Subject: servo motor for a robot arm joint, 10,000 a year

We build finished arm joints for a large robot manufacturer and need an AC servo motor with a holding brake and an absolute encoder. That contract is renegotiated every year and our sources may change with it, so main bearings, shaft seal and power connector must be standard types that several makers supply.

The motor is rated 550 W on a 200 V three-phase drive: 3.5 N m continuous at 1,500 rpm, 10.5 N m peak and 3,500 rpm at most, in air up to 40 °C. With no supply the brake must hold 3.5 N m; 24 V releases it. The drive does the stopping. The encoder must resolve 17 bits a turn and count turns on a 3.6 V battery. The count must survive half an hour with the harness unplugged. It runs on 5 V and talks over RS-485.

Our joint casting has a seat bored 82.5 mm, with four M8 threads on a 145 mm circle, screwed from the motor's side. The reducer's input gear has a 20 mm bore with a 6 mm keyway, and lies between 10 and 45 mm in front of the seat. It can load the shaft with 490 N across, 40 mm in front of the seat, and 98 N along it. Gear oil reaches the seat. The outside must meet IP65 with the plugs on.

Behind the seat we have 195 mm of length and a 145 mm square about the shaft. Only connectors and what carries them may stand out of that square, on one side, up to 115 mm from the axis without the harness's plugs. The power harness ends in a MIL-DTL-5015 shell 18 plug. The motor may weigh 7 kg.

Our fitters open the encoder in the field, with the motor still on the arm. Its zero must not move when they take its cover off.

---

**What the joint asks for**

3.5 N m at 1,500 rpm is 3.5 × 157 = 550 W, so continuous torque sizes the iron and copper. The 10.5 N m peak loads the key and the power contacts. The gear pushes 490 N across the shaft 40 mm in front of the seat. Oil stands on one side of the flange and wash water on the other.

**A short, wide rotor**

Length is the tight limit, because brake and encoder stand behind the windings. Torque goes with rotor diameter squared times length. I choose a rotor 63 mm across and 31.5 mm long. At 3.5 N m the shear at its surface is 3.5 / (2π × 0.0315² × 0.0315) = 18 kPa, reasonable for a motor cooled only by air and its flange. A 45 mm rotor would have less inertia, but needs 31.5 × (63/45)² = 62 mm of iron. That takes the motor from 174 to about 204 mm behind the seat, over the limit of 195.

The stator has twelve teeth and the rotor ten poles, with one coil on each tooth. Such coils have short ends and can be needle wound straight onto the stack. Each has 105 turns of 0.63 mm wire, and two branches share each phase. I estimate 0.8 N m per ampere, so 3.5 / 0.8 = 4.4 A rated and 13 A at peak. A four-layer ring board joins the 24 coil ends, which saves hand wiring.

Ninety laminations a motor make 900,000 a year, which calls for a progressive die. Their varnish bonds them. The aluminium frame is shrunk on with 0.18 mm of interference. Heated to 180 °C its 112 mm bore grows 112 × 23e-6 × 160 = 0.41 mm, so it drops over the stack freely. Aluminium outgrows steel by about 1.28 µm a kelvin at this diameter, so the grip lasts for 0.18 / 0.00128 = 140 K of heating.

**Frame and castings**

A single die-cast can would save a joint. But 1° of draft over 86 mm leaves 1.5 mm a side to bore away, and that opens the pores under the skin. I take an extruded 6063 frame with fins on three sides, cut to length and bored, between a die-cast flange and a die-cast rear bracket, both A380. Extrusion gives the fins for nothing but the die, and die casting suits the bosses, ribs and pockets at 10,000 a year.

The M8 screws on the 145 mm circle sit 51.3 mm out from the axis each way, so a flange 130 mm square covers them with about 10 mm to the rounded corner. The frame's corners are cut back to leave room for their heads. The screws between flange and frame lie on a 132 mm circle, turned 15° from the mounting screws. On the same diagonal the centres would be only 6.5 mm apart and the holes would run into each other.

**Shaft and bearings**

The bearings are 110 mm apart between centres, and the gear load acts 59.5 mm in front of the first. The rear one carries 490 × 59.5 / 110 = 265 N and the front one 755 N. A sealed 6007 in front has a dynamic rating of about 16 kN, which gives (16 / 0.755)³ = 9,500 million turns; its 35 mm bore comes from the 32 mm seal track ahead of it. It locates the rotor, held in the flange by a stamped ring and on the shaft by a circlip. The sealed 6003 behind floats against a wave spring, because the housing grows more than the shaft.

The shaft is 42CrMo4, with ground seats and a hardened seal track. Its weakest places in bending are the shoulder of the 20 mm end, 8 mm in front of the seat, and the keyway's end: 490 N × 32 mm gives 15.7 N m and 20 MPa at the shoulder, and the keyway comes to the same. Peak torsion and a notch factor of 3 make it 70 MPa, against over 300 in fatigue. At peak torque the key carries 10.5 / 0.010 = 1,050 N on 28 × 2.5 mm, or 15 MPa.

**A brake that holds when its lining is slick**

Six springs of 52 N press a disc lined on both faces, at a mean radius of 30.5 mm. With friction of 0.35 it holds 2 × 0.35 × 312 × 0.0305 = 6.7 N m. The lining is specified for 0.25 at least; at a slick 0.21, below that limit, it still holds 4.0. A disc lined on one face would be thinner and simpler, but holds 2.0 N m when slick. To reach 3.5 it needs 546 N of springs, more than the 450 N that I expect from a 10 W coil when hot.

The body is turned mild steel, since it carries the coil's flux. Armature and fixed plate are blanked and ground. Three stainless spacers of one length set a 0.2 mm gap. The disc slides on a square hub keyed to the shaft, and a cone and a round land on the hub centre it first. The 6003 passes through the brake's 37 mm bore, so the bracket goes on with the brake already in it.

**An encoder that can be opened**

At 17 bits, one step on a track of 11.5 mm radius is 2π × 11.5 / 131,072 = 0.00055 mm. A disc straight on the motor shaft would save two bearings and a coupling, but could only be centred and replaced with the motor around it. I give the encoder its own spindle on two small preloaded bearings. The glass disc is centred there on the bench, and an Oldham coupling with sprung jaws drives it, without backlash while any of their 0.05 mm of preload outlasts heat and creep, which is to be tested.

Its cast base is held to the bracket by two M3 screws and a dowel. The cover's own four screws pass through it into the bracket. A magnet and its sensors count turns. A 1 F capacitor bridges an unplugged harness: 10 µA for 1,800 s takes only 0.018 V from it.

**Leads and sealing**

The power receptacle stands on a cast pedestal, which holds the spare length of its leads. Phase and brake leads drop through a sleeved slot in the frame, each group to its own plug. The earth lead has its own M4 screw on bare metal. A small cover on the bracket gives access to the brake plug.

A double-lip fluorocarbon seal keeps the oil out. O-rings close the round joints and flat gaskets the covers. The screws of the seal housing end in blind holes, so oil cannot creep along them.

**Order of assembly**

The stator is wound and varnished, then the hot frame goes over it. The rotor, built up with the flange, enters from the front. While the frame is open behind, both plugs go down the slot and the phases are connected. The bracket follows with its brake released by 24 V, and the shaft is turned until the square enters the disc. Then the encoder goes on, with the dot on its coupling and the shaft's keyway both up, and last the key.

**Check against the brief**

- Rated and peak torque, top speed, 40 °C air: to be tested. I estimate 48 W of copper loss, and 175 V between lines at 3,500 rpm.
- Brake: met by calculation, 4.0 N m at a friction of 0.21 against 3.5; release at 24 V to be tested.
- Encoder: 17 bits, turn counting and the serial link to be tested. The optics are new, and the pin-outs of interpolator and photodiode array must be checked against their data sheets. Half an hour unplugged costs the capacitor 0.018 V by calculation, besides its leakage, but the changeover on the board is to be tested, and must keep the 3 V capacitor off the battery's 3.6 V.
- Seat, screws and gear: met, with an 82.5 mm h7 pilot, four 9 mm holes on 145 mm, and a 20 mm shaft with a 6 mm key out to 45 mm. Power plug: shell 18 fits, but the buyer must name its pin layout.
- Shaft loads: met, 70 MPa in the shaft against 300, and 755 N across and 98 N along on a front bearing rated 16 kN.
- Length behind the seat: met, 174 mm against 195. Square: met, at most 68.4 mm from the axis, at the lead cover's screws, against 72.5. Connector height: met, 101 mm to the top of the receptacle against 115; the harness's plug comes on top of that.
- Mass: met by estimate. Stator 1.4, rotor 1.7, frame 0.8, castings 0.9, brake 1.1 and the rest 0.3 make 6.2 kg against 7.
- Oil and IP65: to be tested. The flange carries no seal towards the joint casting, so that seam needs sealant.
- Standard main bearings, seal and power connector: met, 6007, 6003, DIN 3760 and MIL-DTL-5015.
- Encoder zero with its cover off: the base stays screwed and dowelled, but the dowel's play is worth 15 steps, so whether friction holds it to one step is to be tested; if not, the cover's screws must end in the base. The cover must stay plugged in, because battery and capacitor both reach the turn counter through its plug. A fitter who unplugs it loses the turn count and with it the zero, which the brief forbids, so the encoder board needs a small backup capacitor of its own before release, one that also lasts half an hour. The model still lacks this capacitor.

Some weak spots stay open. The braked shaft can rock about 0.8°, from 0.1 mm of play on the square and 0.15 mm at the spacers; I must ask the buyer whether the arm allows it. The frame's wall between lead slot and rear recess is only 1.0 mm; the slot must end 1 mm sooner. No heat barrier protects the encoder, so its 85 °C capacitor needs watching in the heat run, and a barrier if it gets hotter. The brake's socket and lead clip are only glued to the round body and need a strap. The windings have no fuse of their own and rely on the one in the robot's controller, whose rating is still to be confirmed.

design.py (build123d, millimetres) builds the pieces and their assembly, and ends with product, the parts list, where each made piece names the folder of its shop programs. Its other words: bodies: what moves as one, the first standing still; joins: how the copies of a body hold; joints: a tree, each at 0 in the pose drawn; after: joints that move first; stops: copies that meet at the end of a range; springs: their two ends; cables: drawn only; order: each copy with the way it comes from, and how far; show: about six seconds of the product at work; stands: false if it is held, hung or bolted down; mounted: what a wall, door or bench holds; part_of: the larger machine; yearly: how many are made in a year; spec: the ratings, loads, sizes and flows of such a product; drives: what moves each axis. Part 1 of 3:

FILE: design.py
"""AC servo motor for a robot axis: 550 W, 200 V, with holding brake and absolute encoder.

The motor's own frame has z along the shaft, z = 0 on the flange face, and y up.
A profile is a list of corners (r, z) or (x, y); a third number rounds that corner.
"""
from functools import cache
from math import acos, cos, hypot, radians, sin, sqrt, tan

from build123d import *


STOCK = 0.5  # left on cast faces that are machined
LEAD = 0.5  # lead-in chamfers
EDGE_BREAK = 0.3  # on cut edges that a hand meets
SLIP, FRAME_SLIP = 0.04, 0.1  # off the diameter of a small spigot, and of those in the frame
TIGHT = 0.01  # k5 bearing journals
CORD, GLAND_W, GLAND_DEPTH = 1.5, 2.1, 1.15  # O-rings and their grooves
SCREW_CORD, PAD_SEAL = 1, (7.2, 0.8)  # O-rings round the screws that pass a wall, and their recesses
GASKET_T, GASKET_GAP = 1, 0.8  # flat gaskets, free and squeezed
CLEAR = {2: 2.4, 2.5: 2.9, 3: 3.4, 4: 4.5, 6: 6.6, 8: 9}  # ISO 273 medium
SINK_D = {2.5: 5.7, 3: 6.8}  # for ISO 10642
PILOT_PIN = (2.4, 2.2, 6.5)  # cores the start of a hole that is drilled for M3 or a dowel
PITCH = {2: 0.4, 2.5: 0.45, 3: 0.5, 4: 0.7, 6: 1, 8: 1.25}

# Flange
SIDE, CORNER_R, FLANGE_T, FLANGE_PAD, FLANGE_DRAFT = 130, 22, 12, 14, 1
BOLT_CIRCLE, BOLT_HOLE = 145, 9  # for M8
PILOT_D, PILOT_H = 82.5, 2.5  # h7, for the seat that the robot's maker bores in its joint casting
RELIEF_D, RELIEF_DEPTH, RING_D, RING_DEPTH = 89, 1.2, 112, 0.5
NOSE_BORE, NOSE_DEPTH = 77, 5.5
TIE_CIRCLE, TIE_ANGLE, TIE_SINK_D, TIE_SINK = 132, 60, 12, 7
DIMPLE_CIRCLE, DIMPLE_ANGLE, DIMPLE_D, DIMPLE_DEPTH = 147, 37, 2.5, 0.8
SPIGOT_D, SPIGOT_L = 118, 5.5
FLANGE_WEB, FLANGE_RIB, FLANGE_RIBS = 5, 3.6, 8
FLANGE_RIM, FLANGE_CORE, CORE_CLEAR, CORE_R = 2.2, (-25.5, 37), 0.8, 2
CORNER_T = 8  # under the heads of the mounting screws

# Seal housing
NOSE_D, NOSE_T, NOSE_CIRCLE, NOSE_SINK_D, NOSE_SINK = 76, 7.8, 68, 6.2, 3.3
DISH_D, POCKET_ID, POCKET_OD, POCKET_DEPTH, NOSE_RIB, NOSE_BOSS = 55, 58, 72.5, 4.8, 2.2, 8.4
HUB_D, HUB_L, SEAL_LIP_D, NOSE_GLAND, NOSE_TAP = 54, 4, 40, -1.8, 8.5
SEAL_D, SEAL_W, SEAL_AT = 45, 7, -1  # DIN 3760, 32 x 45 x 7

# Bearings: bore, outside, width, outside of the inner ring
FRONT_BEARING, FRONT_BEARING_AT = (35, 62, 14, 43.5), -12.5
REAR_BEARING, REAR_BEARING_AT = (17, 35, 10, 22.8), -124.5
SMALL_BEARING, SMALL_SEAT_D = (6, 12, 4, 7.9), 12.03  # set in retaining compound
RETAINER_D, RETAINER_BORE, RETAINER_T, RETAINER_CIRCLE, RETAINER_TAP, NIP = 82, 55, 3, 71, 7.8, 0.2
WAVE_D, WAVE_BORE, WAVE_T, WAVE_ROOM = 34.5, 29, 0.4, 2
SMALL_WAVE, SMALL_GAP = (11.8, 9.8, 0.15), 1.5  # between the outer rings of the encoder, which it preloads back to back with 8 N

# Frame
FRAME_L, HALF, LAND, SHELL_R = 86, 64, 39, 61.5
FIN_PITCH, FINS, FIN_TIP, FIN_ROOT, BOSS_FLOOR = 5.3, 13, 1.4, 1.9, 62.5
GROOVE_IN, GROOVE_OUT, GROOVE_FLOOR = 21.3, 24.3, 58.5
FLUTE_PITCH, FLUTE_W, FLUTE_DEPTH = 1.2, 0.8, 0.3
FRAME_BORE, RECESS_L = 110.5, 6
FRONT_TAP, REAR_TAP = 15, 17
SLOT_W, SLOT_L, SLOT_R, SLOT_AT = 15, 12, 3.5, -87  # the way of the leads and their plugs
EARTH_AT, LUG_REACH, TOP_TAP = (-2.8, -75.5), 7, 5.5
LANDING_PLAY, LANDING_DEPTH = 0.2, 0.3  # milled and left bare: it locates the pedestal, and earths it and the lug
LABEL, LABEL_AT = (26, 18.5, 0.1), -40.5

# Rear bracket, from its joint face
RIM_T, BOSS_L, BOSS_IN, DRUM_R, DRUM_L, BACK_R, BRACKET_L = 4, 30.5, 21, 62.6, 24.5, 58.5, 37
REAR_FIN, REAR_FIN_L, SHORT_FIN_L, FIN_IN, FIN_DRAFT = 2.2, 40.5, 38, 43, 0.6
DUCT_IN, DUCT_OUT, DUCT_L = 21.5, 34, 37.5
DECK_HALF, DECK_H, DECK_L, TEETH, TEETH_L = 18, 62, 39, 5, 41.5
SEAT_D, SEAT_EAR, SEAT_AT = 48, 8, 47.5
ROOM_R, BACK_WALL, BRAKE_PAD_D, SPOT_D = 56, 4, 12, 14
LID, LID_T, LID_AT, LID_PITCH = (33, 32), 1.2, 17, 23
WINDOW, WINDOW_ARM = 27.6, 17.6  # a cross between the screws

# Pedestal and power receptacle
PEDESTAL_W, PEDESTAL_H, PEDESTAL_R, PEDESTAL_AT = 35.6, 19.5, 1.5, -81
PEDESTAL_ROOM, PEDESTAL_FLOOR, PEDESTAL_PITCH, FLOOR_SLOT = 30, 3.2, 22, 25
TROUGH, TROUGH_W, TROUGH_R, STRIP_W = 30, 3, 3, 2  # the gasket lies in a groove, so that the pedestal stands on metal
SOCKET_W, SOCKET_T, SOCKET_PITCH, SOCKET_HOLE, SOCKET_H = 34.9, 2, 26.97, 3.05, 17  # MIL-DTL-5015 shell 18
SOCKET_THREAD, SOCKET_LEAD, SOCKET_BORE = 28.6, 25.4 / 18, 25.4  # 1-1/8-18 UNEF coupling thread
CONTACT_R, CONTACT_D, CONTACT_H = 6.7, 2.4, 15
SOCKET_BACK_D, SOCKET_BACK, CUP_END, SOCKET_TAP = 27, 4, 8, 6
SMALL_TAP = 5  # under all M2 screws but those of the encoder board

# Stator
STATOR_D, STATOR_BORE, STACK_AT = 112, 64, -40
SHRINK_FIT = 0.18  # the frame goes on at 180 C, 0.24 clear, and grips until both are at 160 C
LUG_ANGLE, STATOR_LUG, FRAME_KEYWAY = 75, (4, 1.2), (4.4, 1.7)  # clocks the stack on its way in
SHEET_T, SHEETS, SLOTS = 0.35, 90, 12
TOOTH_W, YOKE_AT, SHOE_AT, MOUTH, SHOE_TIP = 9, 49.5, 34.5, 3, 1.2
PAPER_T, PAPER_PLAY = 0.25, 0.02  # the slot liners run in one piece through the stack and both insulators
CAP_T, CAP_D, WALL_T, WALL_H, CHEEK_W, CHEEK_H = 2.5, 107, 1.6, 8.7, 14, 7
CROWN = 1  # height and edge radius of the saddle on each tooth, round which the wire is wound
PEG_CIRCLE, PEG_D, PEG_L = 104, 2, 3
PEG_SLOT_W, PEG_SLOT_L = 2.3, 3  # four radial slots centre an insulator by their flanks, however far it has shrunk
COIL_IN, COIL_OUT, COIL_THIN, COIL_THICK, WIRE_D = 35.2, 48.9, 3, 6, 0.63  # leaves the winding needle a lane as wide as the mouth
PIN_AT, PIN_PITCH, PIN_D, PIN_L, PIN_SEAT, POST_D = 51.3, 9, 1, 9, 3.5, 3.2
STAR_D, STAR_BORE, STAR_T, STAR_H = 107, 69, 1.6, 10.5
PHASE_PLUG, PHASE_PLUG_AT, PHASE_PITCH, PHASE_STAGGER = (12.5, 9, 6), 45.6, 3.5, 3.8

# Shaft and rotor
END_D, END_AT, END_TAP, COLLAR_D, COLLAR_AT = 20, 45, 12, 32, 8
KEY, KEY_L, KEYWAY_DEPTH, KEYWAY_AT = 6, 28, 3.5, 13.5  # DIN 6885
KEYWAY_W, KEY_TILT = KEY - 0.02, 4  # P9
FRONT_CLIP, REAR_CLIP = (33, 1.5, 1.6), (19, 1.2, 1.3)  # DIN 471 groove, ring and groove width
JOURNAL_AT, SHOULDER_D, SHOULDER_END, WAIST_D, CORE_BORE, NECK_D = -8.5, 41, -31, 36, 30, 26
BRAKE_SEAT_D, BRAKE_HUB_AT, HUB_KEY_L, STUB_AT = 20, -91.8, 10, -134
CORE_D, CORE_RIM_D, CORE_RIM, CORE_FIT, AIR_GAP, GLUE = 55.3, 60, 1.5, 0.03, 0.5, 0.05
# Two dry lands centre the magnet ring; between them it lies on three beads of silicone adhesive, which give as the core grows with heat.
CORE_LAND, BOND, BAND_T = 3, 0.2, 0.2

# Brake
BRAKE_AT, BRAKE_D, BRAKE_BORE, BRAKE_T, BRAKE_PILOT, BRAKE_PILOT_L = -128, 88, 37, 23, 42, 4.5
BRAKE_CIRCLE, BRAKE_CLOCK, BRAKE_TAP, LEAD_HOLE = 76, 15, 9.5, 3
WELL_ID, WELL_OD, WELL_DEPTH, POTTING, COIL_WASHER_T = 50, 67, 18.5, 0.5, 0.5
SPRINGS, SPRING_D, SPRING_WIRE, SPRING_TURNS, SPRING_FREE, SPRING_HOLE, SPRING_DEPTH = 6, 6, 1, 8, 18.3, 6.5, 13
BRAKE_GAP, ARMATURE_T, ARMATURE_BORE, PLATE_T, PLATE_BORE, SPACER_D, SPACER_BORE, NOTCH_W = 0.2, 4.8, 38, 2.8, 47, 7, 4.2, 7.15
DISC_D, DISC_T, LINING_BORE, LINING_T, ANCHOR_D = 68, 1.5, 54, 2.2, 2.2
SQUARE, SQUARE_R, SQUARE_L, SQUARE_PLAY, BRAKE_HUB_D, BRAKE_HUB_L, HUB_KEYWAY = 36, 8, 6.6, 0.1, 31, 11, 2.8
GUIDE_D, GUIDE_AT, GUIDE_L = 35.8, 7.8, 0.8  # a cone and a round land centre the disc before the square reaches it

# Coupling and encoder
STUB_D, STUB_L, STUB_TAP, FORK_W, HEAD_WAY = 5.98, 2.6, 5, 4.5, 6.1
FORK_PLAY = 0.12  # over both flats; the sunk screw centres each hub and clamps it, so this play is no backlash
OLDHAM_D, OLDHAM_NECK_D, OLDHAM_NECK, OLDHAM_L, OLDHAM_PLAY = 14, 7.6, 1.5, 5.3, 0.3
TONGUE_W, TONGUE_H, TONGUE_LEAD, MARK = 3, 3, 0.6, (1, 0.3)
SLIDE_WEB, JAW_T, JAW_LEAD, CENTRE_RIB = 1.5, 1, (0.5, 0.9), (5.6, 1, 1.5)
JAW_ROOT, RIB_ROOT = 0.5, 0.4  # radii on the web; the chamfers of the tongues clear them
PRELOAD = 0.05  # the tongues spring the jaws of the slide so far apart, of which heat takes 0.02: no backlash
BASE_T, BASE_SPIGOT_D, BASE_SPIGOT_L, BASE_RING_ID, BASE_RING_L, BASE_WEB_AT, BASE_WEB = 3.5, 41, 4.6, 36, 4, 4.2, 2.5
BASE_BOSS_D, BASE_LIP_D, BASE_LIP, BASE_GLAND = 17, 10.5, 1, 2.1
FOOT_W, FOOT_AT, FOOT_R, FOOT_PITCH, FOOT_TAP = 21, -27.5, 4, 13, 7.5  # two screws and a dowel hold the encoder, with or without its cover
DOWEL_D, DOWEL_L, DOWEL_PROUD, DOWEL_HOLE, STOP_D = 3, 8, 2, 3.02, 4.6
POST_CIRCLE, BOARD_POST_D, BOARD_D, BOARD_T, BOARD_TAP, SENSOR_T, SENSOR_GAP = 33, 5, 39, 1.2, 5.6, 0.9, 0.7
TRACK_R, LED_ANGLE, LED_WAY_R, LED_WAY_ANGLE, LED_WAY_D = 11.5, 0, 15.7, -30, 3
LED_D, LED_L, LED_RIM_D, LED_RIM = 4.7, 5.5, 5.4, 0.3  # TO-46 can with a lens
GLASS_D, GLASS_BORE, GLASS_T, TABLE_D, TABLE_T, TABLE_AT, COUNTER = 27, 8, 1, 14, 1.3, 0.5, (4, 2)
HEADER, HEADER_AT, PLUG_L = (10, 4.3, 2.9), 11, 2.2

# Encoder cover and what stands on it
COVER_HALF, COVER_TOP, COVER_TOP_HALF, COVER_L, COVER_FLANGE, COVER_LIP = 23, 32, 20, 22.1, 3.5, 0.5
SCALLOP_X, SCALLOP_FLOOR, SCALLOP_ROOF, EAVE = 14, 16, 22.6, 26
COVER_SCREW, COVER_WALL, ROOF, COVER_TAP = (17.5, 19.5), 2.5, 3, 7.5
DOME_X, PORT_X, PORT_AT = -10, 9, 10
ROOF_RIB = (4.4, 4.2)  # keeps the holes of the dome's inner screws blind
DOME_W, DOME_T, DOME_PITCH, DOME_D, DOME_TOP_D, DOME_H = 18, 1.3, 13.4, 13.4, 9.6, 14
PORT_D, PORT_H, PORT_FLANGE_D, PORT_FLANGE_T = 9.3, 8.5, 13, 1.5
PORT_THREAD, PORT_PITCH, PORT_THREAD_L = 8, 0.75, 4
CELL_D, CELL_L, CELL_HOLE, DOME_SEAL_D = 6.3, 12, 6.5, 10.6

# Places that follow from these
AXIS_HEIGHT = SIDE / 2
JOINT_AT = -FLANGE_PAD - FRAME_L
STACK_L = SHEETS * SHEET_T
STACK_END = STACK_AT - STACK_L
FRONT_BEARING_END = FRONT_BEARING_AT - FRONT_BEARING[2]
REAR_BEARING_END = REAR_BEARING_AT - REAR_BEARING[2]
BRAKE_HUB_END = BRAKE_HUB_AT - BRAKE_HUB_L
HUB_KEY_AT = BRAKE_HUB_AT - BRAKE_HUB_L / 2
BRAKE_FACE = BRAKE_AT + BRAKE_T
SPACER_L = BRAKE_GAP + ARMATURE_T + DISC_T + 2 * LINING_T
SPRING_L = SPRING_DEPTH + BRAKE_GAP
BASE_AT = JOINT_AT - SEAT_AT
COVER_AT = BASE_AT - BASE_T - GASKET_GAP
SMALL_SEAT = BASE_WEB_AT + BASE_LIP
SMALL_SPAN = 2 * SMALL_BEARING[2] + SMALL_GAP
SMALL_END = SMALL_SEAT + SMALL_SPAN
GLASS_AT = TABLE_AT + TABLE_T
BOARD_AT = SMALL_END + GLASS_AT + GLASS_T + SENSOR_GAP + SENSOR_T
LED_SEAT = SMALL_END - LED_L + LED_RIM
MAGNET_D = STATOR_BORE - 2 * (AIR_GAP + BAND_T)
LANDING_AT = HALF - LANDING_DEPTH
SOCKET_AT = LANDING_AT + PEDESTAL_H + GASKET_GAP


def polar(r, angle):
    return (r * cos(radians(angle)), r * sin(radians(angle)))


def circle_of(d, count, first):
    return [polar(d / 2, first + k * 360 / count) for k in range(count)]


def turned(points, angle):
    c, s = polar(1, angle)
    return [(x * c - y * s, x * s + y * c, *r) for x, y, *r in points]


def mirrored(half):
    """A whole outline from its right half, given from bottom to top."""
    return half + [(-x, y, *r) for x, y, *r in reversed(half)]


def square(w, h, r):
    return mirrored([(w / 2, -h / 2, r), (w / 2, h / 2, r)])


def grid(w, h):
    return [p[:2] for p in square(w, h, 0)]


def outline(points):
    """The face inside a list of corners, which are rounded where they have a radius."""
    edges, ends = [], []
    for before, (x, y, *r), after in zip([points[-1], *points], points, [*points[1:], points[0]]):
        corner = Vector(x, y)
        if r and r[0]:
            back, on = ((Vector(*p[:2]) - corner).normalized() for p in (before, after))
            half = acos(back.dot(on)) / 2
            start, end = (corner + way * (r[0] / tan(half)) for way in (back, on))
            edges.append(Edge.make_three_point_arc(start, corner + (back + on).normalized() * (r[0] / sin(half) - r[0]), end))
            ends.append((start, end))
        else:
            ends.append((corner, corner))
    edges += [Edge.make_line(a[1], b[0]) for a, b in zip(ends, [*ends[1:], ends[0]]) if (a[1] - b[0]).length > 1e-6]
    face = Face(Wire(edges))
    return face if face.normal_at().Z > 0 else -face


def section(profile):
    """Half a section through the z axis, to be revolved."""
    return Plane.XZ * outline(profile)


def drafted(shape, start, end, angle):
    """An outline drawn from one height to another, narrowing by the draft angle."""
    face = outline(shape) if isinstance(shape, list) else shape.face()
    solid = Solid.extrude_taper(face, (0, 0, abs(end - start)), angle)
    return (solid if end > start else solid.mirror(Plane.XY)).moved(Pos(0, 0, start))


def rod(d, start, end, d_end=None):
    """A cylinder or cone on the z axis between two heights."""
    plane = Plane((0, 0, start), z_dir=(0, 0, end - start))
    return Solid.make_cone(d / 2, d_end / 2, abs(end - start), plane) if d_end else Solid.make_cylinder(d / 2, abs(end - start), plane)


def tube(outer, inner, start, end, edge=0):
    """The profile of a ring, with its edges broken."""
    o, i = outer / 2, inner / 2
    if not edge:
        return [(i, start), (o, start), (o, end), (i, end)]
    return [(i + edge, start), (o - edge, start), (o, start + edge), (o, end - edge), (o - edge, end), (i + edge, end), (i, end - edge), (i, start + edge)]


def gland(d, middle):
    """The profile of an O-ring groove in a spigot."""
    return tube(d + 2, d - 2 * GLAND_DEPTH, middle - GLAND_W / 2, middle + GLAND_W / 2)


def drill_depth(size, depth):
    """To the full diameter of the drill under a blind thread."""
    return depth + 2 * PITCH[size]


def tapped(size, depth, face=0, way=-1):
    """A blind tapped hole, plain at its major diameter, and the drilled hole under it."""
    core, deep = (size - PITCH[size]) / 2, drill_depth(size, depth)
    profile = [(0, 0), (size / 2, 0), (size / 2, depth), (core, depth), (core, deep), (0, deep + core * tan(radians(20)))]
    return Solid.revolve(section([(r, face + way * z) for r, z in profile]), 360, Axis.Z)


def pilot_pin(face, way):
    root, tip, length = PILOT_PIN
    return rod(root, face, face + way * length, tip)


def countersink(size, face, way=-1):
    """The cone that takes a sunk head."""
    return rod(SINK_D[size], face, face + way * (SINK_D[size] - 1) / 2, 1)


def on_top(x, y, z):
    """A place on an upper face: its z points up and its y to the rear."""
    return Location(Plane((x, y, z), x_dir=(1, 0, 0), z_dir=(0, 1, 0)))


BOLTS = circle_of(BOLT_CIRCLE, 4, 45)
TIES = circle_of(TIE_CIRCLE, 4, TIE_ANGLE)
DIMPLES = circle_of(DIMPLE_CIRCLE, 4, DIMPLE_ANGLE)
NOSE_SCREWS = circle_of(NOSE_CIRCLE, 4, 45)
RETAINER_SCREWS = circle_of(RETAINER_CIRCLE, 4, 45)
SPACERS = circle_of(BRAKE_CIRCLE, 3, BRAKE_CLOCK)
BRAKE_MOUNTS = circle_of(BRAKE_CIRCLE, 3, BRAKE_CLOCK + 60)
SPRING_SEATS = circle_of(BRAKE_CIRCLE, SPRINGS, BRAKE_CLOCK + 30)
BRAKE_LEADS = (0, (WELL_ID + WELL_OD) / 4)
COVER_SCREWS = grid(2 * COVER_SCREW[0], 2 * COVER_SCREW[1])
FOOT_SCREWS = [(-FOOT_PITCH / 2, FOOT_AT), (FOOT_PITCH / 2, FOOT_AT)]
BOARD_POSTS = circle_of(POST_CIRCLE, 3, 30)
LID_SCREWS = grid(LID_PITCH, LID_PITCH)
SOCKET_SCREWS = grid(SOCKET_PITCH, SOCKET_PITCH)
DOME_SCREWS = grid(DOME_PITCH, DOME_PITCH)
PEDESTAL_SCREWS = [(-PEDESTAL_PITCH / 2, 0), (PEDESTAL_PITCH / 2, 0)]
CONTACTS = [(0, 0), *circle_of(2 * CONTACT_R, 6, 0)]
TOOTH_ANGLES = [(k + 0.5) * 360 / SLOTS for k in range(SLOTS)]
PINS = [p for a in TOOTH_ANGLES for p in turned([(PIN_AT, -PIN_PITCH / 2), (PIN_AT, PIN_PITCH / 2)], a)]
PEG_ANGLES = TOOTH_ANGLES[1::3]
PEGS = [polar(PEG_CIRCLE / 2, a) for a in PEG_ANGLES]
ANCHORS = circle_of((DISC_D + LINING_BORE) / 2, 8, 0)
FIN_PLACES = [(k - FINS // 2) * FIN_PITCH for k in range(FINS)]
QUARTERS = (0, 90, 180, 270)
FINNED = (0, 180, 270)  # the underside repeats the sides


def cross(half, r):
    """The outline that flange pad, frame and bracket share: a square with notched corners."""
    foot = sqrt(r**2 - LAND**2)
    return [p for a in QUARTERS for p in turned([(foot, -LAND, 1), (half, -LAND, 1), (half, LAND, 1), (foot, LAND, 1)], a)]


# ---------------------------------------------------------------- flange and nose

FLANGE_FACE = [(PILOT_D / 2 - LEAD, PILOT_H), (PILOT_D / 2, PILOT_H - LEAD), (PILOT_D / 2, -RING_DEPTH)]
FLANGE_NOSE = [(NOSE_BORE / 2 + LEAD, PILOT_H), (NOSE_BORE / 2, PILOT_H - LEAD), (NOSE_BORE / 2, -NOSE_DEPTH),
               (HUB_D / 2 + LEAD, -NOSE_DEPTH), (HUB_D / 2, -NOSE_DEPTH - LEAD), (HUB_D / 2, FRONT_BEARING_AT - 1)]
BOSS_END = FRONT_BEARING_END + NIP
FLANGE_SEAT = [(FRONT_BEARING[1] / 2 + LEAD, BOSS_END), (FRONT_BEARING[1] / 2, BOSS_END + LEAD), (FRONT_BEARING[1] / 2, FRONT_BEARING_AT), (HUB_D / 2 - 1, FRONT_BEARING_AT)]


def spigot(d, face, length):
    """The turned profile of a spigot, from its tip to its root; the length has a sign."""
    r, lead = (d - (FRAME_SLIP if d == SPIGOT_D else SLIP)) / 2, LEAD if length > 0 else -LEAD
    return [(r - LEAD, face + length), (r, face + length - lead), (r, face)]


def core_out(start, end, outer):
    """A pocket between the spigot and a straight wall, which takes metal out of a thick place; start and end are its y."""
    with BuildSketch() as pocket:
        add(outline([(0, start), (outer, start), (outer, end), (0, end)]))
        Circle(SPIGOT_D / 2 + CORE_CLEAR, mode=Mode.SUBTRACT)
        fillet(pocket.vertices(), CORE_R)
    return pocket.sketch


def flange_cores():
    """Pockets in the flange's back: under the frame, and a recess round each mounting screw."""
    rim, near = SIDE / 2 - FLANGE_RIM, LAND + 0.8
    foot = sqrt(DRUM_R**2 - LAND**2) + 0.4
    corner = [(foot, near, 2), (rim, near, 1.5), (rim, rim, CORNER_R - FLANGE_RIM), (near, rim, 1.5), (near, foot, 2)]
    pockets = [Rot(0, 0, a) * drafted(core_out(*FLANGE_CORE, rim), -FLANGE_PAD - STOCK, -FLANGE_WEB - 1, 2.5) for a in QUARTERS]
    return pockets + [drafted(turned(corner, a), -FLANGE_T, -CORNER_T, 5) for a in QUARTERS]


@cache
def flange_casting():
    pilot, nose, hub, seat, ring = PILOT_D / 2 + STOCK, NOSE_BORE / 2 - STOCK, HUB_D / 2 - STOCK, FRONT_BEARING[1] / 2 - STOCK, SPIGOT_D / 2 + STOCK
    pad, tip, boss, under = -FLANGE_PAD - STOCK, -FLANGE_PAD - SPIGOT_L, BOSS_END - STOCK, -NOSE_DEPTH - 4.5
    with BuildPart() as casting:
        add(drafted(square(SIDE, SIDE, CORNER_R), -FLANGE_T, STOCK, FLANGE_DRAFT))
        add(drafted(cross(SIDE / 2, DRUM_R), -FLANGE_T, pad, 1))
        add(rod(2 * ring + 0.2, pad, tip, 2 * ring))
        revolve(section([(0, -FLANGE_WEB), (ROOM_R - 0.2, -FLANGE_WEB, 1), (ROOM_R + 0.3, tip), (0, tip)]), Axis.Z, mode=Mode.SUBTRACT)
        revolve(section([(0, -FLANGE_WEB + 1), (pilot + 2.5, -FLANGE_WEB + 1), (pilot + 1.5, under, 2), (seat + 5.5, under, 1.5), (seat + 5, boss), (0, boss)]), Axis.Z)
        with PolarLocations((NOSE_CIRCLE / 2 + ROOM_R) / 2, FLANGE_RIBS, 180 / FLANGE_RIBS):
            add(drafted(square(ROOM_R - NOSE_CIRCLE / 2 + 2, FLANGE_RIB, 0), -FLANGE_WEB + 1, pad - 1.5, 2))
        add(flange_cores(), mode=Mode.SUBTRACT)
        with PolarLocations((NOSE_CIRCLE + RETAINER_CIRCLE) / 4, 4, 45):
            add(rod(10, under + 1, boss, 9))
        with Locations(*NOSE_SCREWS):
            add(pilot_pin(STOCK - NOSE_DEPTH, -1), mode=Mode.SUBTRACT)
        with Locations(*RETAINER_SCREWS):
            add(pilot_pin(boss, 1), mode=Mode.SUBTRACT)
        revolve(section([(0, STOCK), (RING_D / 2 + 0.1, STOCK), (RING_D / 2 - 0.1, -RING_DEPTH), (RELIEF_D / 2 + 0.1, -RING_DEPTH), (RELIEF_D / 2, -RELIEF_DEPTH), (0, -RELIEF_DEPTH)]), Axis.Z, mode=Mode.SUBTRACT)
        add(rod(2 * pilot + 0.2, -RELIEF_DEPTH, PILOT_H + STOCK, 2 * pilot))
        revolve(section([(0, PILOT_H + STOCK), (nose + 0.1, PILOT_H + STOCK), (nose - 0.2, STOCK - NOSE_DEPTH, 0.8), (hub + 0.1, STOCK - NOSE_DEPTH), (hub - 0.2, FRONT_BEARING_AT - STOCK),
                         (seat - 0.3, FRONT_BEARING_AT - STOCK, 0.8), (seat + 0.2, boss), (0, boss)]), Axis.Z, mode=Mode.SUBTRACT)
        with Locations(*BOLTS):
            add(rod(BOLT_HOLE - 0.5, STOCK, -FLANGE_T, BOLT_HOLE - 1.4), mode=Mode.SUBTRACT)
        with Locations(*TIES):
            add(rod(TIE_SINK_D - 0.7, STOCK, STOCK - TIE_SINK, TIE_SINK_D - 1.4), mode=Mode.SUBTRACT)
    return casting.part


def make_flange():
    with BuildPart() as flange:
        add(flange_casting())
        revolve(section([(0, PILOT_H), *FLANGE_FACE, (RELIEF_D / 2, -RING_DEPTH), (RELIEF_D / 2, 0), (SIDE, 0), (SIDE, 9), (0, 9)]), Axis.Z, mode=Mode.SUBTRACT)
        revolve(section([(0, PILOT_H), *FLANGE_NOSE, (0, FLANGE_NOSE[-1][1])]), Axis.Z, mode=Mode.SUBTRACT)
        revolve(section([(0, FRONT_BEARING_AT), *FLANGE_SEAT[::-1], (PILOT_D / 2, BOSS_END), (PILOT_D / 2, BOSS_END - 1), (0, BOSS_END - 1)]), Axis.Z, mode=Mode.SUBTRACT)
        revolve(section([*spigot(SPIGOT_D, -FLANGE_PAD, -SPIGOT_L), (SIDE, -FLANGE_PAD), (SIDE, -FLANGE_PAD - SPIGOT_L)]), Axis.Z, mode=Mode.SUBTRACT)
        revolve(section(gland(SPIGOT_D, -FLANGE_PAD - SPIGOT_L / 2)), Axis.Z, mode=Mode.SUBTRACT)
        with Locations(*BOLTS):
            Hole(BOLT_HOLE / 2)
        with Locations(*TIES):
            CounterBoreHole(CLEAR[6] / 2, TIE_SINK_D / 2, TIE_SINK)
        face_edges = flange.edges().filter_by_position(Axis.Z, -0.1, 0.1)
        chamfer(face_edges.filter_by(lambda edge: edge.center().length > RING_D / 2 + 1), EDGE_BREAK)  # the rim of the mounting face and the mouths of its holes
        with Locations(*NOSE_SCREWS):
            add(tapped(3, NOSE_TAP, -NOSE_DEPTH), mode=Mode.SUBTRACT)  # blind, so no oil gets in along a screw
        with Locations(*RETAINER_SCREWS):
            add(tapped(3, RETAINER_TAP, BOSS_END, 1), mode=Mode.SUBTRACT)
        with Locations(*DIMPLES):
            Hole(DIMPLE_D / 2, DIMPLE_DEPTH)
    return flange.part


SEAL_MOUTH = NOSE_DEPTH + SEAL_AT
NOSE_RIM = [(NOSE_D / 2 - LEAD, NOSE_T), (NOSE_D / 2, NOSE_T - LEAD), (NOSE_D / 2, -STOCK)]
NOSE_SEAT = [(SEAL_D / 2 + LEAD, SEAL_MOUTH), (SEAL_D / 2, SEAL_MOUTH - LEAD), (SEAL_D / 2, SEAL_MOUTH - SEAL_W), (SEAL_LIP_D / 2 - STOCK, SEAL_MOUTH - SEAL_W)]


@cache
def seal_housing_casting():
    rim, hub, seat, top, floor = NOSE_D / 2 + STOCK, HUB_D / 2 + STOCK, SEAL_D / 2 - STOCK, NOSE_T + STOCK, NOSE_T - POCKET_DEPTH
    with BuildPart() as casting:
        revolve(section([(SEAL_LIP_D / 2 - 0.1, -HUB_L), (hub, -HUB_L), (hub + 0.1, -STOCK), (rim + 0.2, -STOCK), (rim, top),
                         (POCKET_OD / 2, top), (POCKET_OD / 2 - 0.3, floor, 0.8), (POCKET_ID / 2 + 0.3, floor, 0.8), (POCKET_ID / 2, top),
                         (DISH_D / 2, top), (DISH_D / 2 - 1, SEAL_MOUTH, 1), (seat + 0.1, SEAL_MOUTH), (seat - 0.2, SEAL_MOUTH - SEAL_W + STOCK), (SEAL_LIP_D / 2, SEAL_MOUTH - SEAL_W + STOCK)]), Axis.Z)
        with PolarLocations((POCKET_ID + POCKET_OD) / 4, 4):
            add(drafted(square((POCKET_OD - POCKET_ID) / 2 + 1.6, NOSE_RIB + 0.4, 0), floor - 1, top, 3))
        with PolarLocations((POCKET_ID + NOSE_CIRCLE) / 4 - 0.5, 4, 45):
            add(drafted(square((NOSE_CIRCLE - POCKET_ID) / 2 + 1.4, NOSE_BOSS, 0), floor - 1, top, 3))
        with Locations(*NOSE_SCREWS):
            add(rod(NOSE_BOSS + 0.5, floor - 1, top, NOSE_BOSS))
            add(rod(NOSE_SINK_D - 0.6, top, top - NOSE_SINK, NOSE_SINK_D - 1.2), mode=Mode.SUBTRACT)
    return casting.part


def make_seal_housing():
    with BuildPart() as housing:
        add(seal_housing_casting())
        revolve(section([(0, NOSE_T), *NOSE_RIM, (NOSE_D, -STOCK), (NOSE_D, NOSE_T + 1), (0, NOSE_T + 1)]), Axis.Z, mode=Mode.SUBTRACT)
        revolve(section([*spigot(HUB_D, 0, -HUB_L), (NOSE_D, 0), (NOSE_D, -HUB_L)]), Axis.Z, mode=Mode.SUBTRACT)
        revolve(section(gland(HUB_D, NOSE_GLAND)), Axis.Z, mode=Mode.SUBTRACT)
        revolve(section([(0, SEAL_MOUTH), *NOSE_SEAT, (0, SEAL_MOUTH - SEAL_W)]), Axis.Z, mode=Mode.SUBTRACT)
        with Locations(Plane.XY.offset(NOSE_T)), Locations(*NOSE_SCREWS):
            CounterBoreHole(CLEAR[3] / 2, NOSE_SINK_D / 2, NOSE_SINK)
    return housing.part


def make_retainer():
    with BuildPart() as retainer:
        with BuildSketch():
            Circle(RETAINER_D / 2)
            Circle(RETAINER_BORE / 2, mode=Mode.SUBTRACT)
        extrude(amount=RETAINER_T)
        with Locations(*RETAINER_SCREWS):
            Hole(CLEAR[3] / 2)
            add(countersink(3, 0, 1), mode=Mode.SUBTRACT)
    return retainer.part


# ---------------------------------------------------------------- frame

def flutes(start, end):
    """Corners of the fine grooves on a straight face, which has its metal on the left."""
    length = hypot(end[0] - start[0], end[1] - start[1])
    ux, uy, count = (end[0] - start[0]) / length, (end[1] - start[1]) / length, int(length / FLUTE_PITCH - 0.8)
    middles = [length / 2 + (k - (count - 1) / 2) * FLUTE_PITCH for k in range(count)]
    return [(start[0] + ux * s - uy * deep, start[1] + uy * s + ux * deep) for m in middles for s, deep in ((m - FLUTE_W / 2, 0), (m, FLUTE_DEPTH), (m + FLUTE_W / 2, 0))]


def frame_outline():
    """The extruded section: three finned sides, a flat top, and a fluted valley at each corner."""
    foot = sqrt(SHELL_R**2 - LAND**2)
    finned = [(foot, -LAND, 0.5), *flutes((foot, -LAND), (HALF, -LAND)), (HALF, -LAND, 0.5)]
    for below in [FIN_PLACES[0] - FIN_PITCH, *FIN_PLACES]:
        above, beside_screw = below + FIN_PITCH, below < -BOSS_IN - FIN_PITCH
        floors = [(BOSS_FLOOR if beside_screw else sqrt(SHELL_R**2 - y**2), y, 0.7 if beside_screw else 1.3) for y in (below + FIN_ROOT / 2, above - FIN_ROOT / 2)]
        finned += [(HALF, below + FIN_TIP / 2, 0.5), *floors, (HALF, above - FIN_TIP / 2, 0.5)]
    finned += [(HALF, LAND, 0.5), *flutes((HALF, LAND), (foot, LAND)), (foot, LAND, 0.5)]
    top = mirrored([(LAND, foot, 0.5), (LAND, HALF, 0.5), *flutes((LAND - 1.5, HALF), (GROOVE_OUT, HALF)),
                    (GROOVE_OUT, HALF, 0.4), (GROOVE_OUT, GROOVE_FLOOR, 1), (GROOVE_IN, GROOVE_FLOOR, 1), (GROOVE_IN, HALF, 0.4)])
    valley = flutes((foot, LAND), (LAND, foot))
    return [p for a in QUARTERS for p in (turned(finned, a) if a in FINNED else top) + turned(valley, a)]


STATOR_STOP = STACK_AT - JOINT_AT
FRAME_REAR = [(SPIGOT_D / 2 + LEAD, 0), (SPIGOT_D / 2, LEAD), (SPIGOT_D / 2, RECESS_L), (STATOR_D / 2 + LEAD, RECESS_L),
              (STATOR_D / 2, RECESS_L + 2), (STATOR_D / 2, STATOR_STOP), (FRAME_BORE / 2 - 0.2, STATOR_STOP)]
FRAME_FRONT = [(SPIGOT_D / 2 + LEAD, FRAME_L), (SPIGOT_D / 2, FRAME_L - LEAD), (SPIGOT_D / 2, FRAME_L - RECESS_L), (FRAME_BORE / 2 - 0.2, FRAME_L - RECESS_L)]
LANDING_W = PEDESTAL_W + LANDING_PLAY
PEDESTAL_TAPS = [(x, LANDING_AT, PEDESTAL_AT - JOINT_AT) for x, _ in PEDESTAL_SCREWS]
EARTH_TAP = (EARTH_AT[0], LANDING_AT, EARTH_AT[1] - JOINT_AT)


def keyed(d, width, height):
    """A circle with a lug that stands so high over the stator's outside."""
    with BuildSketch() as shape:
        Circle(d / 2)
        with PolarLocations(STATOR_D / 2, 1, LUG_ANGLE):
            RectangleRounded(2 * height, width, 0.5)
    return shape.sketch


def make_frame():
    with BuildPart() as frame:
        with BuildSketch():
            add(outline(frame_outline()))
            add(keyed(FRAME_BORE, *FRAME_KEYWAY), mode=Mode.SUBTRACT)
        extrude(amount=FRAME_L)
        for bore in (FRAME_REAR, FRAME_FRONT):
            revolve(section([(0, bore[0][1]), *bore, (0, bore[-1][1])]), Axis.Z, mode=Mode.SUBTRACT)
        with Locations(*TIES):
            add([tapped(6, FRONT_TAP, FRAME_L), tapped(8, REAR_TAP, 0, 1)], mode=Mode.SUBTRACT)
        with BuildSketch(on_top(0, HALF, SLOT_AT - JOINT_AT)):
            RectangleRounded(SLOT_W, SLOT_L, SLOT_R)
        extrude(amount=FRAME_BORE / 2 - HALF - 2, mode=Mode.SUBTRACT)
        with BuildSketch(on_top(0, HALF, PEDESTAL_AT - JOINT_AT)):
            RectangleRounded(LANDING_W, LANDING_W, PEDESTAL_R)
        extrude(amount=-LANDING_DEPTH, mode=Mode.SUBTRACT)
        with Locations(*[on_top(*place) for place in PEDESTAL_TAPS]):
            add(tapped(3, TOP_TAP), mode=Mode.SUBTRACT)
        with Locations(on_top(*EARTH_TAP)):
            add(rod(4, 0, FRAME_BORE / 2 - HALF), mode=Mode.SUBTRACT)  # M4 through the wall
    return frame.part


def make_rating_plate():
    with BuildPart() as plate:
        with BuildSketch():
            RectangleRounded(LABEL[1], LABEL[0], 1)
        extrude(amount=LABEL[2])
    return plate.part


# ---------------------------------------------------------------- rear bracket

BRAKE_PAD_AT = BRAKE_AT - JOINT_AT
REAR_MOUTH, REAR_FLOOR = BRAKE_PAD_AT + BRAKE_PILOT_L, REAR_BEARING_END - JOINT_AT - WAVE_ROOM
BRACKET_SEAT = [(REAR_BEARING[1] / 2 + LEAD, REAR_MOUTH), (REAR_BEARING[1] / 2 + TIGHT, REAR_MOUTH - LEAD), (REAR_BEARING[1] / 2 + TIGHT, REAR_FLOOR), (WAVE_BORE / 2 - 1, REAR_FLOOR)]
ENCODER_SEAT = [(BASE_SPIGOT_D / 2 + LEAD, -SEAT_AT), (BASE_SPIGOT_D / 2, LEAD - SEAT_AT), (BASE_SPIGOT_D / 2, BASE_SPIGOT_L + 1 - SEAT_AT), (BASE_SPIGOT_D / 2 - 1, BASE_SPIGOT_L + 1 - SEAT_AT)]
INSIDE_AT = BACK_WALL - BRACKET_L
BRACKET_ROOM = [(0, SPIGOT_L), (ROOM_R + 0.3, SPIGOT_L), (ROOM_R - 0.6, INSIDE_AT, 2), (0, INSIDE_AT)]
DECK_TOP = HALF + STOCK + 0.1


def window(grown=0):
    reach, half = WINDOW / 2 + grown, WINDOW_ARM / 2 + grown
    return [p for a in QUARTERS for p in turned([(reach, -half, 1.5 + grown), (reach, half, 1.5 + grown), (half, half, 2.5 - grown)], a)]


def bracket_window(top=DECK_TOP + 1):
    """The opening under the lead cover, which a slide of the die forms."""
    return on_top(0, 0, -LID_AT) * drafted(window((top - HALF) * tan(radians(2))), top, ROOM_R - 4, 2)


def bracket_cores():
    """Pockets from the joint face, in the block beside the deck and round each screw."""
    duct = Rot(0, 0, 90) * drafted(core_out(GROOVE_OUT, DUCT_OUT - 2.2, HALF - 2), STOCK, 3 - DUCT_L, 1.5)
    return [duct, *(Rot(0, 0, a) * drafted(core_out(2.2 - LAND, -GROOVE_OUT, HALF - 2), STOCK, 5.5 - BOSS_L, 1.5) for a in QUARTERS)]


def block(x0, x1, y0, y1, r=0):
    return [(x0, y0), (x1, y0, r), (x1, y1, r), (x0, y1)]


def foot_outline(grown=0):
    """The foot of the encoder's base, and the pad that it is screwed to."""
    half, r = FOOT_W / 2 + grown, FOOT_R + grown
    return mirrored([(half, FOOT_AT - r, r), (half, -BASE_SPIGOT_D / 2)])


@cache
def bracket_casting():
    foot, ring, seat = sqrt(DRUM_R**2 - LAND**2), SPIGOT_D / 2 + STOCK, REAR_BEARING[1] / 2 - STOCK
    boss = [(FIN_IN, -LAND - 4), (foot - 2.5, -LAND - 2.5), (foot + 1, -LAND, 4), (HALF, -LAND, 1), (HALF, -BOSS_IN + 1), (FIN_IN, -BOSS_IN + 1)]
    with BuildPart() as casting:
        revolve(section([(0, SPIGOT_L), (ring, SPIGOT_L), (ring + 0.1, STOCK), (DRUM_R, STOCK), (DRUM_R - 0.4, -DRUM_L), (BACK_R, -BRACKET_L, 1), (0, -BRACKET_L)]), Axis.Z)
        for angle in FINNED:
            add(drafted(turned(block(FIN_IN, HALF, -LAND, LAND, 1), angle), STOCK, -RIM_T, FIN_DRAFT))
            add(drafted(turned(boss, angle), STOCK, -BOSS_L, FIN_DRAFT))
            for k, y in enumerate(FIN_PLACES[2:]):
                length = SHORT_FIN_L if k in (0, 6, 7) else REAR_FIN_L
                add(drafted(turned(block(FIN_IN, HALF, y - REAR_FIN / 2, y + REAR_FIN / 2), angle), STOCK, -length, FIN_DRAFT))
        for shape, length in ((block(FIN_IN, DECK_TOP, -LAND, LAND, 1), RIM_T),
                              (block(FIN_IN, DECK_TOP, -LAND, -DUCT_IN, 1), BOSS_L),
                              (block(FIN_IN + 2, DECK_TOP, DUCT_IN, DUCT_OUT, 1), DUCT_L),
                              (block(FIN_IN + 7, DECK_TOP, -DECK_HALF, DECK_HALF), LID_AT + LID[1] / 2),
                              (block(FIN_IN + 11, DECK_H, -DECK_HALF, DECK_HALF), DECK_L),
                              *[(block(FIN_IN, DECK_TOP, y - REAR_FIN / 2, y + REAR_FIN / 2), REAR_FIN_L) for y in (-DECK_HALF, DECK_HALF)],
                              *[(block(FIN_IN, DECK_H, y - REAR_FIN / 2, y + REAR_FIN / 2), TEETH_L) for y in FIN_PLACES[(FINS - TEETH) // 2:][:TEETH]]):
            add(drafted(turned(shape, 90), STOCK, -length, FIN_DRAFT))
        add(rod(SEAT_D + 0.6, 1 - BRACKET_L, -SEAT_AT - STOCK, SEAT_D))
        with Locations(*COVER_SCREWS):
            add(rod(SEAT_EAR + 0.6, 1 - BRACKET_L, -SEAT_AT - STOCK, SEAT_EAR))
        add(drafted(foot_outline(-0.2), 1 - BRACKET_L, -SEAT_AT - STOCK, 1.5))
        with Locations(*FOOT_SCREWS, (0, FOOT_AT)):
            add(pilot_pin(-SEAT_AT - STOCK, 1), mode=Mode.SUBTRACT)
        revolve(section(BRACKET_ROOM), Axis.Z, mode=Mode.SUBTRACT)  # the inside
        add(rod(BRAKE_PILOT + 1.8, INSIDE_AT - 1, REAR_MOUTH, BRAKE_PILOT + 1))
        with Locations(*BRAKE_MOUNTS):
            add(rod(BRAKE_PAD_D + 0.7, INSIDE_AT - 1, BRAKE_PAD_AT + STOCK, BRAKE_PAD_D))
        with PolarLocations((ROOM_R + BRAKE_PILOT / 2) / 2, 6, BRAKE_CLOCK):
            add(drafted(square(ROOM_R - BRAKE_PILOT / 2, 3.2, 0), INSIDE_AT - 1, INSIDE_AT + 4, 3))
        with Locations(*BRAKE_MOUNTS):
            add(rod(8.4, -BRACKET_L, INSIDE_AT, 8), mode=Mode.SUBTRACT)
        revolve(section([(0, REAR_MOUTH), (seat + 0.2, REAR_MOUTH), (seat - 0.3, REAR_FLOOR + STOCK, 0.8), (WAVE_BORE / 2 - 0.4, REAR_FLOOR + STOCK), (WAVE_BORE / 2 - 0.6, REAR_FLOOR - 3),
                         (BASE_SPIGOT_D / 2 - 0.8, REAR_FLOOR - 3, 1), (BASE_SPIGOT_D / 2 - 0.4, -SEAT_AT - STOCK), (0, -SEAT_AT - STOCK)]), Axis.Z, mode=Mode.SUBTRACT)
        add([bracket_window(), *bracket_cores()], mode=Mode.SUBTRACT)
    return casting.part


def make_rear_bracket():
    with BuildPart() as bracket:
        add(bracket_casting())
        revolve(section([*spigot(SPIGOT_D, 0, SPIGOT_L), (SIDE, 0), (SIDE, SPIGOT_L)]), Axis.Z, mode=Mode.SUBTRACT)
        revolve(section(gland(SPIGOT_D, SPIGOT_L / 2)), Axis.Z, mode=Mode.SUBTRACT)
        for bore in (BRACKET_SEAT, ENCODER_SEAT):
            revolve(section([(0, bore[0][1]), *bore, (0, bore[-1][1])]), Axis.Z, mode=Mode.SUBTRACT)
        add(rod(SIDE, -SEAT_AT, -SEAT_AT - 1), mode=Mode.SUBTRACT)
        revolve(section(tube(BRAKE_D + 4, BRAKE_PILOT - 0.1, BRAKE_PAD_AT, REAR_MOUTH)), Axis.Z, mode=Mode.SUBTRACT)
        with Locations(*TIES):
            Hole(CLEAR[8] / 2)
            add(rod(SPOT_D, -BOSS_L, -SEAT_AT), mode=Mode.SUBTRACT)
        with Locations(*BRAKE_MOUNTS):
            Hole(CLEAR[4] / 2)
            add(rod(PAD_SEAL[0], BRAKE_PAD_AT, BRAKE_PAD_AT - PAD_SEAL[1]), mode=Mode.SUBTRACT)
        with Locations(*COVER_SCREWS):
            add(tapped(2.5, COVER_TAP, -SEAT_AT, 1), mode=Mode.SUBTRACT)
        with Locations(*FOOT_SCREWS):
            add(tapped(3, FOOT_TAP, -SEAT_AT, 1), mode=Mode.SUBTRACT)
        with Locations((0, FOOT_AT, -SEAT_AT)):
            add(rod(DOWEL_D, 0, DOWEL_L), mode=Mode.SUBTRACT)
        split(bisect_by=Plane.XZ.offset(-HALF))
        with Locations(on_top(0, HALF, -LID_AT)), Locations(*LID_SCREWS):
            add(tapped(2, SMALL_TAP), mode=Mode.SUBTRACT)
    return bracket.part


LID_OUTLINE = square(*LID, 2)
LID_WINDOW = window()
GASKET_HOLE = 3


def make_lead_cover():
    with BuildPart() as cover:
        extrude(outline(LID_OUTLINE), LID_T)
        with Locations(*LID_SCREWS):
            Hole(CLEAR[2] / 2)
    return cover.part


def make_lead_gasket():
    with BuildPart() as gasket:
        with BuildSketch():
            add(outline(LID_OUTLINE))
            add(outline(LID_WINDOW), mode=Mode.SUBTRACT)
            with Locations(*LID_SCREWS):
                Circle(GASKET_HOLE / 2, mode=Mode.SUBTRACT)
        extrude(amount=GASKET_T)
    return gasket.part

# ---------------------------------------------------------------- pedestal

@cache
def pedestal_casting():
    half, corner = PEDESTAL_ROOM / 2 + 0.4, 7.8
    room = [p for a in QUARTERS for p in turned([(half, corner - half, 2), (half, half - corner, 2)], a)]
    with BuildPart() as casting:
        add(drafted(square(PEDESTAL_W, PEDESTAL_W, PEDESTAL_R), -STOCK, PEDESTAL_H + STOCK, 1))
        add(drafted(room, PEDESTAL_H + STOCK, PEDESTAL_FLOOR, 1.5), mode=Mode.SUBTRACT)
        fillet(casting.edges().filter_by_position(Axis.Z, PEDESTAL_FLOOR - 0.1, PEDESTAL_FLOOR + 0.1), 0.6)
        add(drafted(square(SLOT_W + 0.4, FLOOR_SLOT + 0.4, 2), PEDESTAL_FLOOR, -STOCK, 3), mode=Mode.SUBTRACT)
    return casting.part


def strip_edges(width):
    """The outer and inner edge of a strip along the middle of the pedestal's groove."""
    return [square(TROUGH + w, TROUGH + w, TROUGH_R + w / 2) for w in (width, -width)]


def strip(width):
    outer, inner = strip_edges(width)
    return outline(outer) - outline(inner)


def make_pedestal():
    with BuildPart() as pedestal:
        add(pedestal_casting())
        split(bisect_by=Plane.XY)
        split(bisect_by=Plane.XY.offset(PEDESTAL_H), keep=Keep.BOTTOM)
        extrude(strip(TROUGH_W), GASKET_GAP, dir=(0, 0, 1), mode=Mode.SUBTRACT)
        with Locations(*PEDESTAL_SCREWS):
            Hole(CLEAR[3] / 2)
        with Locations(*SOCKET_SCREWS):
            add(tapped(2.5, SOCKET_TAP, PEDESTAL_H), mode=Mode.SUBTRACT)
    return pedestal.part


def make_pedestal_gasket():
    with BuildPart() as gasket:
        extrude(strip(STRIP_W), GASKET_T, dir=(0, 0, 1))
    return gasket.part


# ---------------------------------------------------------------- stator

def slot_side(inset=0.0):
    """One flank of the slot that lies along x, from the mouth to the middle of its floor."""
    half = 180 / SLOTS
    flank = turned([(SHOE_AT + 1.1 * inset, -TOOTH_W / 2 - inset, 0.4 - inset), (YOKE_AT - inset, -TOOTH_W / 2 - inset, 0.6 - inset)], half)
    return [(STATOR_BORE / 2 + SHOE_TIP + 1.1 * inset, MOUTH / 2), *flank, ((YOKE_AT - inset) / cos(radians(half)), 0)]


def slot_outline(inset=0.0, mouth=True):
    side = [(STATOR_BORE / 2 - 2, MOUTH / 2)] * mouth + slot_side(inset)
    return [(x, -y, *r) for x, y, *r in side[:-1]] + side[::-1]


def make_lamination():
    with BuildPart() as lamination:
        with BuildSketch():
            add(keyed(STATOR_D + SHRINK_FIT, *STATOR_LUG))
            Circle(STATOR_BORE / 2, mode=Mode.SUBTRACT)
            with PolarLocations(0, SLOTS):
                add(outline(slot_outline()), mode=Mode.SUBTRACT)
            with PolarLocations(PEG_CIRCLE / 2, len(PEGS), PEG_ANGLES[0]):
                SlotOverall(PEG_SLOT_L, PEG_SLOT_W, mode=Mode.SUBTRACT)
        extrude(amount=SHEET_T)
    return lamination.part


def make_slot_liner():
    with BuildPart() as liner:
        with BuildSketch():
            add(outline(slot_outline(PAPER_PLAY, mouth=False)))
            add(outline(slot_outline(PAPER_PLAY + PAPER_T)), mode=Mode.SUBTRACT)
        extrude(amount=STACK_L / 2 + CAP_T, both=True)
    return liner.part


def make_insulator():
    wall = COIL_OUT + 0.3
    saddle = Plane.YZ * outline(mirrored([(TOOTH_W / 2, CAP_T), (TOOTH_W / 2, CAP_T + CROWN, CROWN)]))
    with BuildPart() as insulator:
        with BuildSketch():
            Circle(CAP_D / 2)
            Circle(STATOR_BORE / 2, mode=Mode.SUBTRACT)
            with PolarLocations(0, SLOTS):
                add(outline(slot_outline()), mode=Mode.SUBTRACT)
        extrude(amount=CAP_T)
        outer, inner = (circle_of(2 * apothem / cos(radians(180 / SLOTS)), SLOTS, 0) for apothem in (wall + WALL_T, wall + 0.1))
        add(drafted(outer, CAP_T, WALL_H, 1) - drafted(inner, WALL_H, CAP_T, 1))
        with PolarLocations(COIL_IN - WALL_T / 2, SLOTS, TOOTH_ANGLES[0]):
            add(drafted(square(WALL_T, CHEEK_W, 0.4), CAP_T, CHEEK_H, 1))
            add(Solid.extrude(saddle, (wall - COIL_IN + WALL_T, 0, 0)))
        with PolarLocations(PEG_CIRCLE / 2, SLOTS // 2):
            add(rod(2.6, CAP_T, STAR_H, 2.3))
        with Locations(*PEGS):
            add(rod(PEG_D + 0.1, 0, -PEG_L, PEG_D - 0.2))
        with Locations(*PINS):
            add(rod(POST_D + 0.2, CAP_T, WALL_H, POST_D))
            add(rod(PIN_D + 2 * GLUE, WALL_H - PIN_SEAT, WALL_H), mode=Mode.SUBTRACT)
    return insulator.part


def make_coil():
    """The turns round the tooth that lies along x, and the two ends that reach its pins."""
    w, h = TOOTH_W + 2 * (PAPER_PLAY + PAPER_T), STACK_L + 2 * (CAP_T + CROWN)
    with BuildPart() as coil:
        for radius, build in ((COIL_IN, COIL_THIN), (COIL_OUT, COIL_THICK)):
            with BuildSketch(Plane.YZ.offset(radius)):
                RectangleRounded(w + 2 * build, h + 2 * build, CROWN + build)
        loft()
        with BuildSketch(Plane.YZ):
            RectangleRounded(w, h, CROWN)
        extrude(amount=STATOR_D / 2, mode=Mode.SUBTRACT)
        with BuildSketch(Plane.YZ.offset(COIL_OUT - 1)):
            with Locations((-PIN_PITCH / 2, -STACK_L / 2 - WALL_H - 0.4), (PIN_PITCH / 2, -STACK_L / 2 - WALL_H - 0.4)):
                Circle(WIRE_D / 2)
        extrude(amount=PIN_AT - PIN_D / 2 - COIL_OUT + 1)
    return coil.part


PHASE_PADS = [(k * PHASE_PITCH, PHASE_PLUG_AT + (0.5 - abs(k)) * PHASE_STAGGER) for k in (-1, 0, 1)]
PIN_HOLE, PAD_HOLE = 1.2, 1.4


def make_star_board():
    with BuildPart() as board:
        with BuildSketch():
            Circle(STAR_D / 2)
            Circle(STAR_BORE / 2, mode=Mode.SUBTRACT)
            with Locations(*PINS):
                Circle(PIN_HOLE / 2, mode=Mode.SUBTRACT)
            with Locations(*PHASE_PADS):
                Circle(PAD_HOLE / 2, mode=Mode.SUBTRACT)
        extrude(amount=STAR_T)
    return board.part


# ---------------------------------------------------------------- shaft and rotor

def steps(*lands, extra=None):
    """The profile of a stepped shaft from (diameter, from, to), with each free edge chamfered; extra is stock on each land."""
    profile = []
    for k, (d, start, end) in enumerate(lands):
        edge = LEAD + (extra[k] if extra else 0)
        r, lead = d / 2 - LEAD + edge, edge if end > start else -edge
        profile += [(r - edge, start), (r, start + lead)] if k == 0 or lands[k - 1][0] < d else [(r, start)]
        profile += [(r, end - lead), (r - edge, end)] if k == len(lands) - 1 or lands[k + 1][0] < d else [(r, end)]
    return profile


SHAFT_LANDS = [(END_D, END_AT, COLLAR_AT), (COLLAR_D, COLLAR_AT, JOURNAL_AT), (FRONT_BEARING[0] + TIGHT, JOURNAL_AT, FRONT_BEARING_END),
               (SHOULDER_D, FRONT_BEARING_END, SHOULDER_END), (WAIST_D, SHOULDER_END, STACK_AT + CORE_RIM), (CORE_BORE + CORE_FIT, STACK_AT + CORE_RIM, STACK_END - 1),
               (NECK_D, STACK_END - 1, BRAKE_HUB_AT), (BRAKE_SEAT_D - 0.02, BRAKE_HUB_AT, REAR_BEARING_AT), (REAR_BEARING[0] + TIGHT, REAR_BEARING_AT, STUB_AT),
               (STUB_D, STUB_AT, STUB_AT - STUB_L)]
SHAFT_GROOVES = [(FRONT_CLIP[0], FRONT_BEARING_AT, FRONT_BEARING_AT + FRONT_CLIP[2]), (REAR_CLIP[0], BRAKE_HUB_END - REAR_CLIP[2], BRAKE_HUB_END)]
KEY_FLOOR = END_D / 2 - KEYWAY_DEPTH
STUB_FLAT = (FORK_W - FORK_PLAY) / 2


def stub_flats(start, end):
    """What is milled off both sides of a shaft's end, for the fork of a coupling hub."""
    return [Solid.extrude(Pos(way * (STUB_FLAT + STUB_D / 2), 0, start) * outline(grid(STUB_D, STUB_D)), (0, 0, end - start)) for way in (-1, 1)]


def make_shaft():
    with BuildPart() as shaft:
        revolve(section([(0, END_AT), *steps(*SHAFT_LANDS), (0, STUB_AT - STUB_L)]), Axis.Z)
        for d, start, end in SHAFT_GROOVES:
            revolve(section(tube(SHOULDER_D, d, start, end)), Axis.Z, mode=Mode.SUBTRACT)
        add(tapped(6, END_TAP, END_AT), mode=Mode.SUBTRACT)
        with BuildSketch(on_top(0, KEY_FLOOR, 0)):
            with Locations((0, -END_AT)):
                SlotOverall(2 * (END_AT - KEYWAY_AT), KEYWAY_W, rotation=90)
            with Locations((0, -HUB_KEY_AT)):
                SlotOverall(HUB_KEY_L, KEYWAY_W, rotation=90)
        extrude(amount=KEY, mode=Mode.SUBTRACT)
        add([*stub_flats(STUB_AT - STUB_L, STUB_AT), tapped(2.5, STUB_TAP, STUB_AT - STUB_L, 1)], mode=Mode.SUBTRACT)
    return shaft.part


CORE_L = STACK_L + CORE_RIM
CORE_OUTSIDE = [(CORE_D / 2 - LEAD, 0), (CORE_D / 2, LEAD), (CORE_D / 2, STACK_L), (CORE_RIM_D / 2, STACK_L), (CORE_RIM_D / 2, CORE_L)]
CORE_WAIST = [(CORE_D / 2, CORE_LAND), (CORE_D / 2 + GLUE - BOND, CORE_LAND + 1), (CORE_D / 2 + GLUE - BOND, STACK_L - CORE_LAND - 1), (CORE_D / 2, STACK_L - CORE_LAND)]
CORE_INSIDE = [(CORE_BORE / 2 + LEAD, 0), (CORE_BORE / 2, LEAD), (CORE_BORE / 2, CORE_L - 1), (CORE_BORE / 2 + 1, CORE_L)]


def make_rotor_core():
    with BuildPart() as core:  # the finished rotor is balanced by drilling both its ends
        revolve(section(CORE_OUTSIDE[:2] + CORE_WAIST + CORE_OUTSIDE[2:] + CORE_INSIDE[::-1]), Axis.Z)
    return core.part


# ---------------------------------------------------------------- brake

BRAKE_OUTSIDE = [(BRAKE_D / 2 - LEAD, 0), (BRAKE_D / 2, LEAD), (BRAKE_D / 2, BRAKE_T - LEAD), (BRAKE_D / 2 - LEAD, BRAKE_T)]
BRAKE_INSIDE = [(BRAKE_PILOT / 2 + LEAD, 0), (BRAKE_PILOT / 2, LEAD), (BRAKE_PILOT / 2, BRAKE_PILOT_L + 0.5), (BRAKE_BORE / 2, BRAKE_PILOT_L + 0.5), (BRAKE_BORE / 2, BRAKE_T)]
WELL_FLOOR = BRAKE_T - WELL_DEPTH
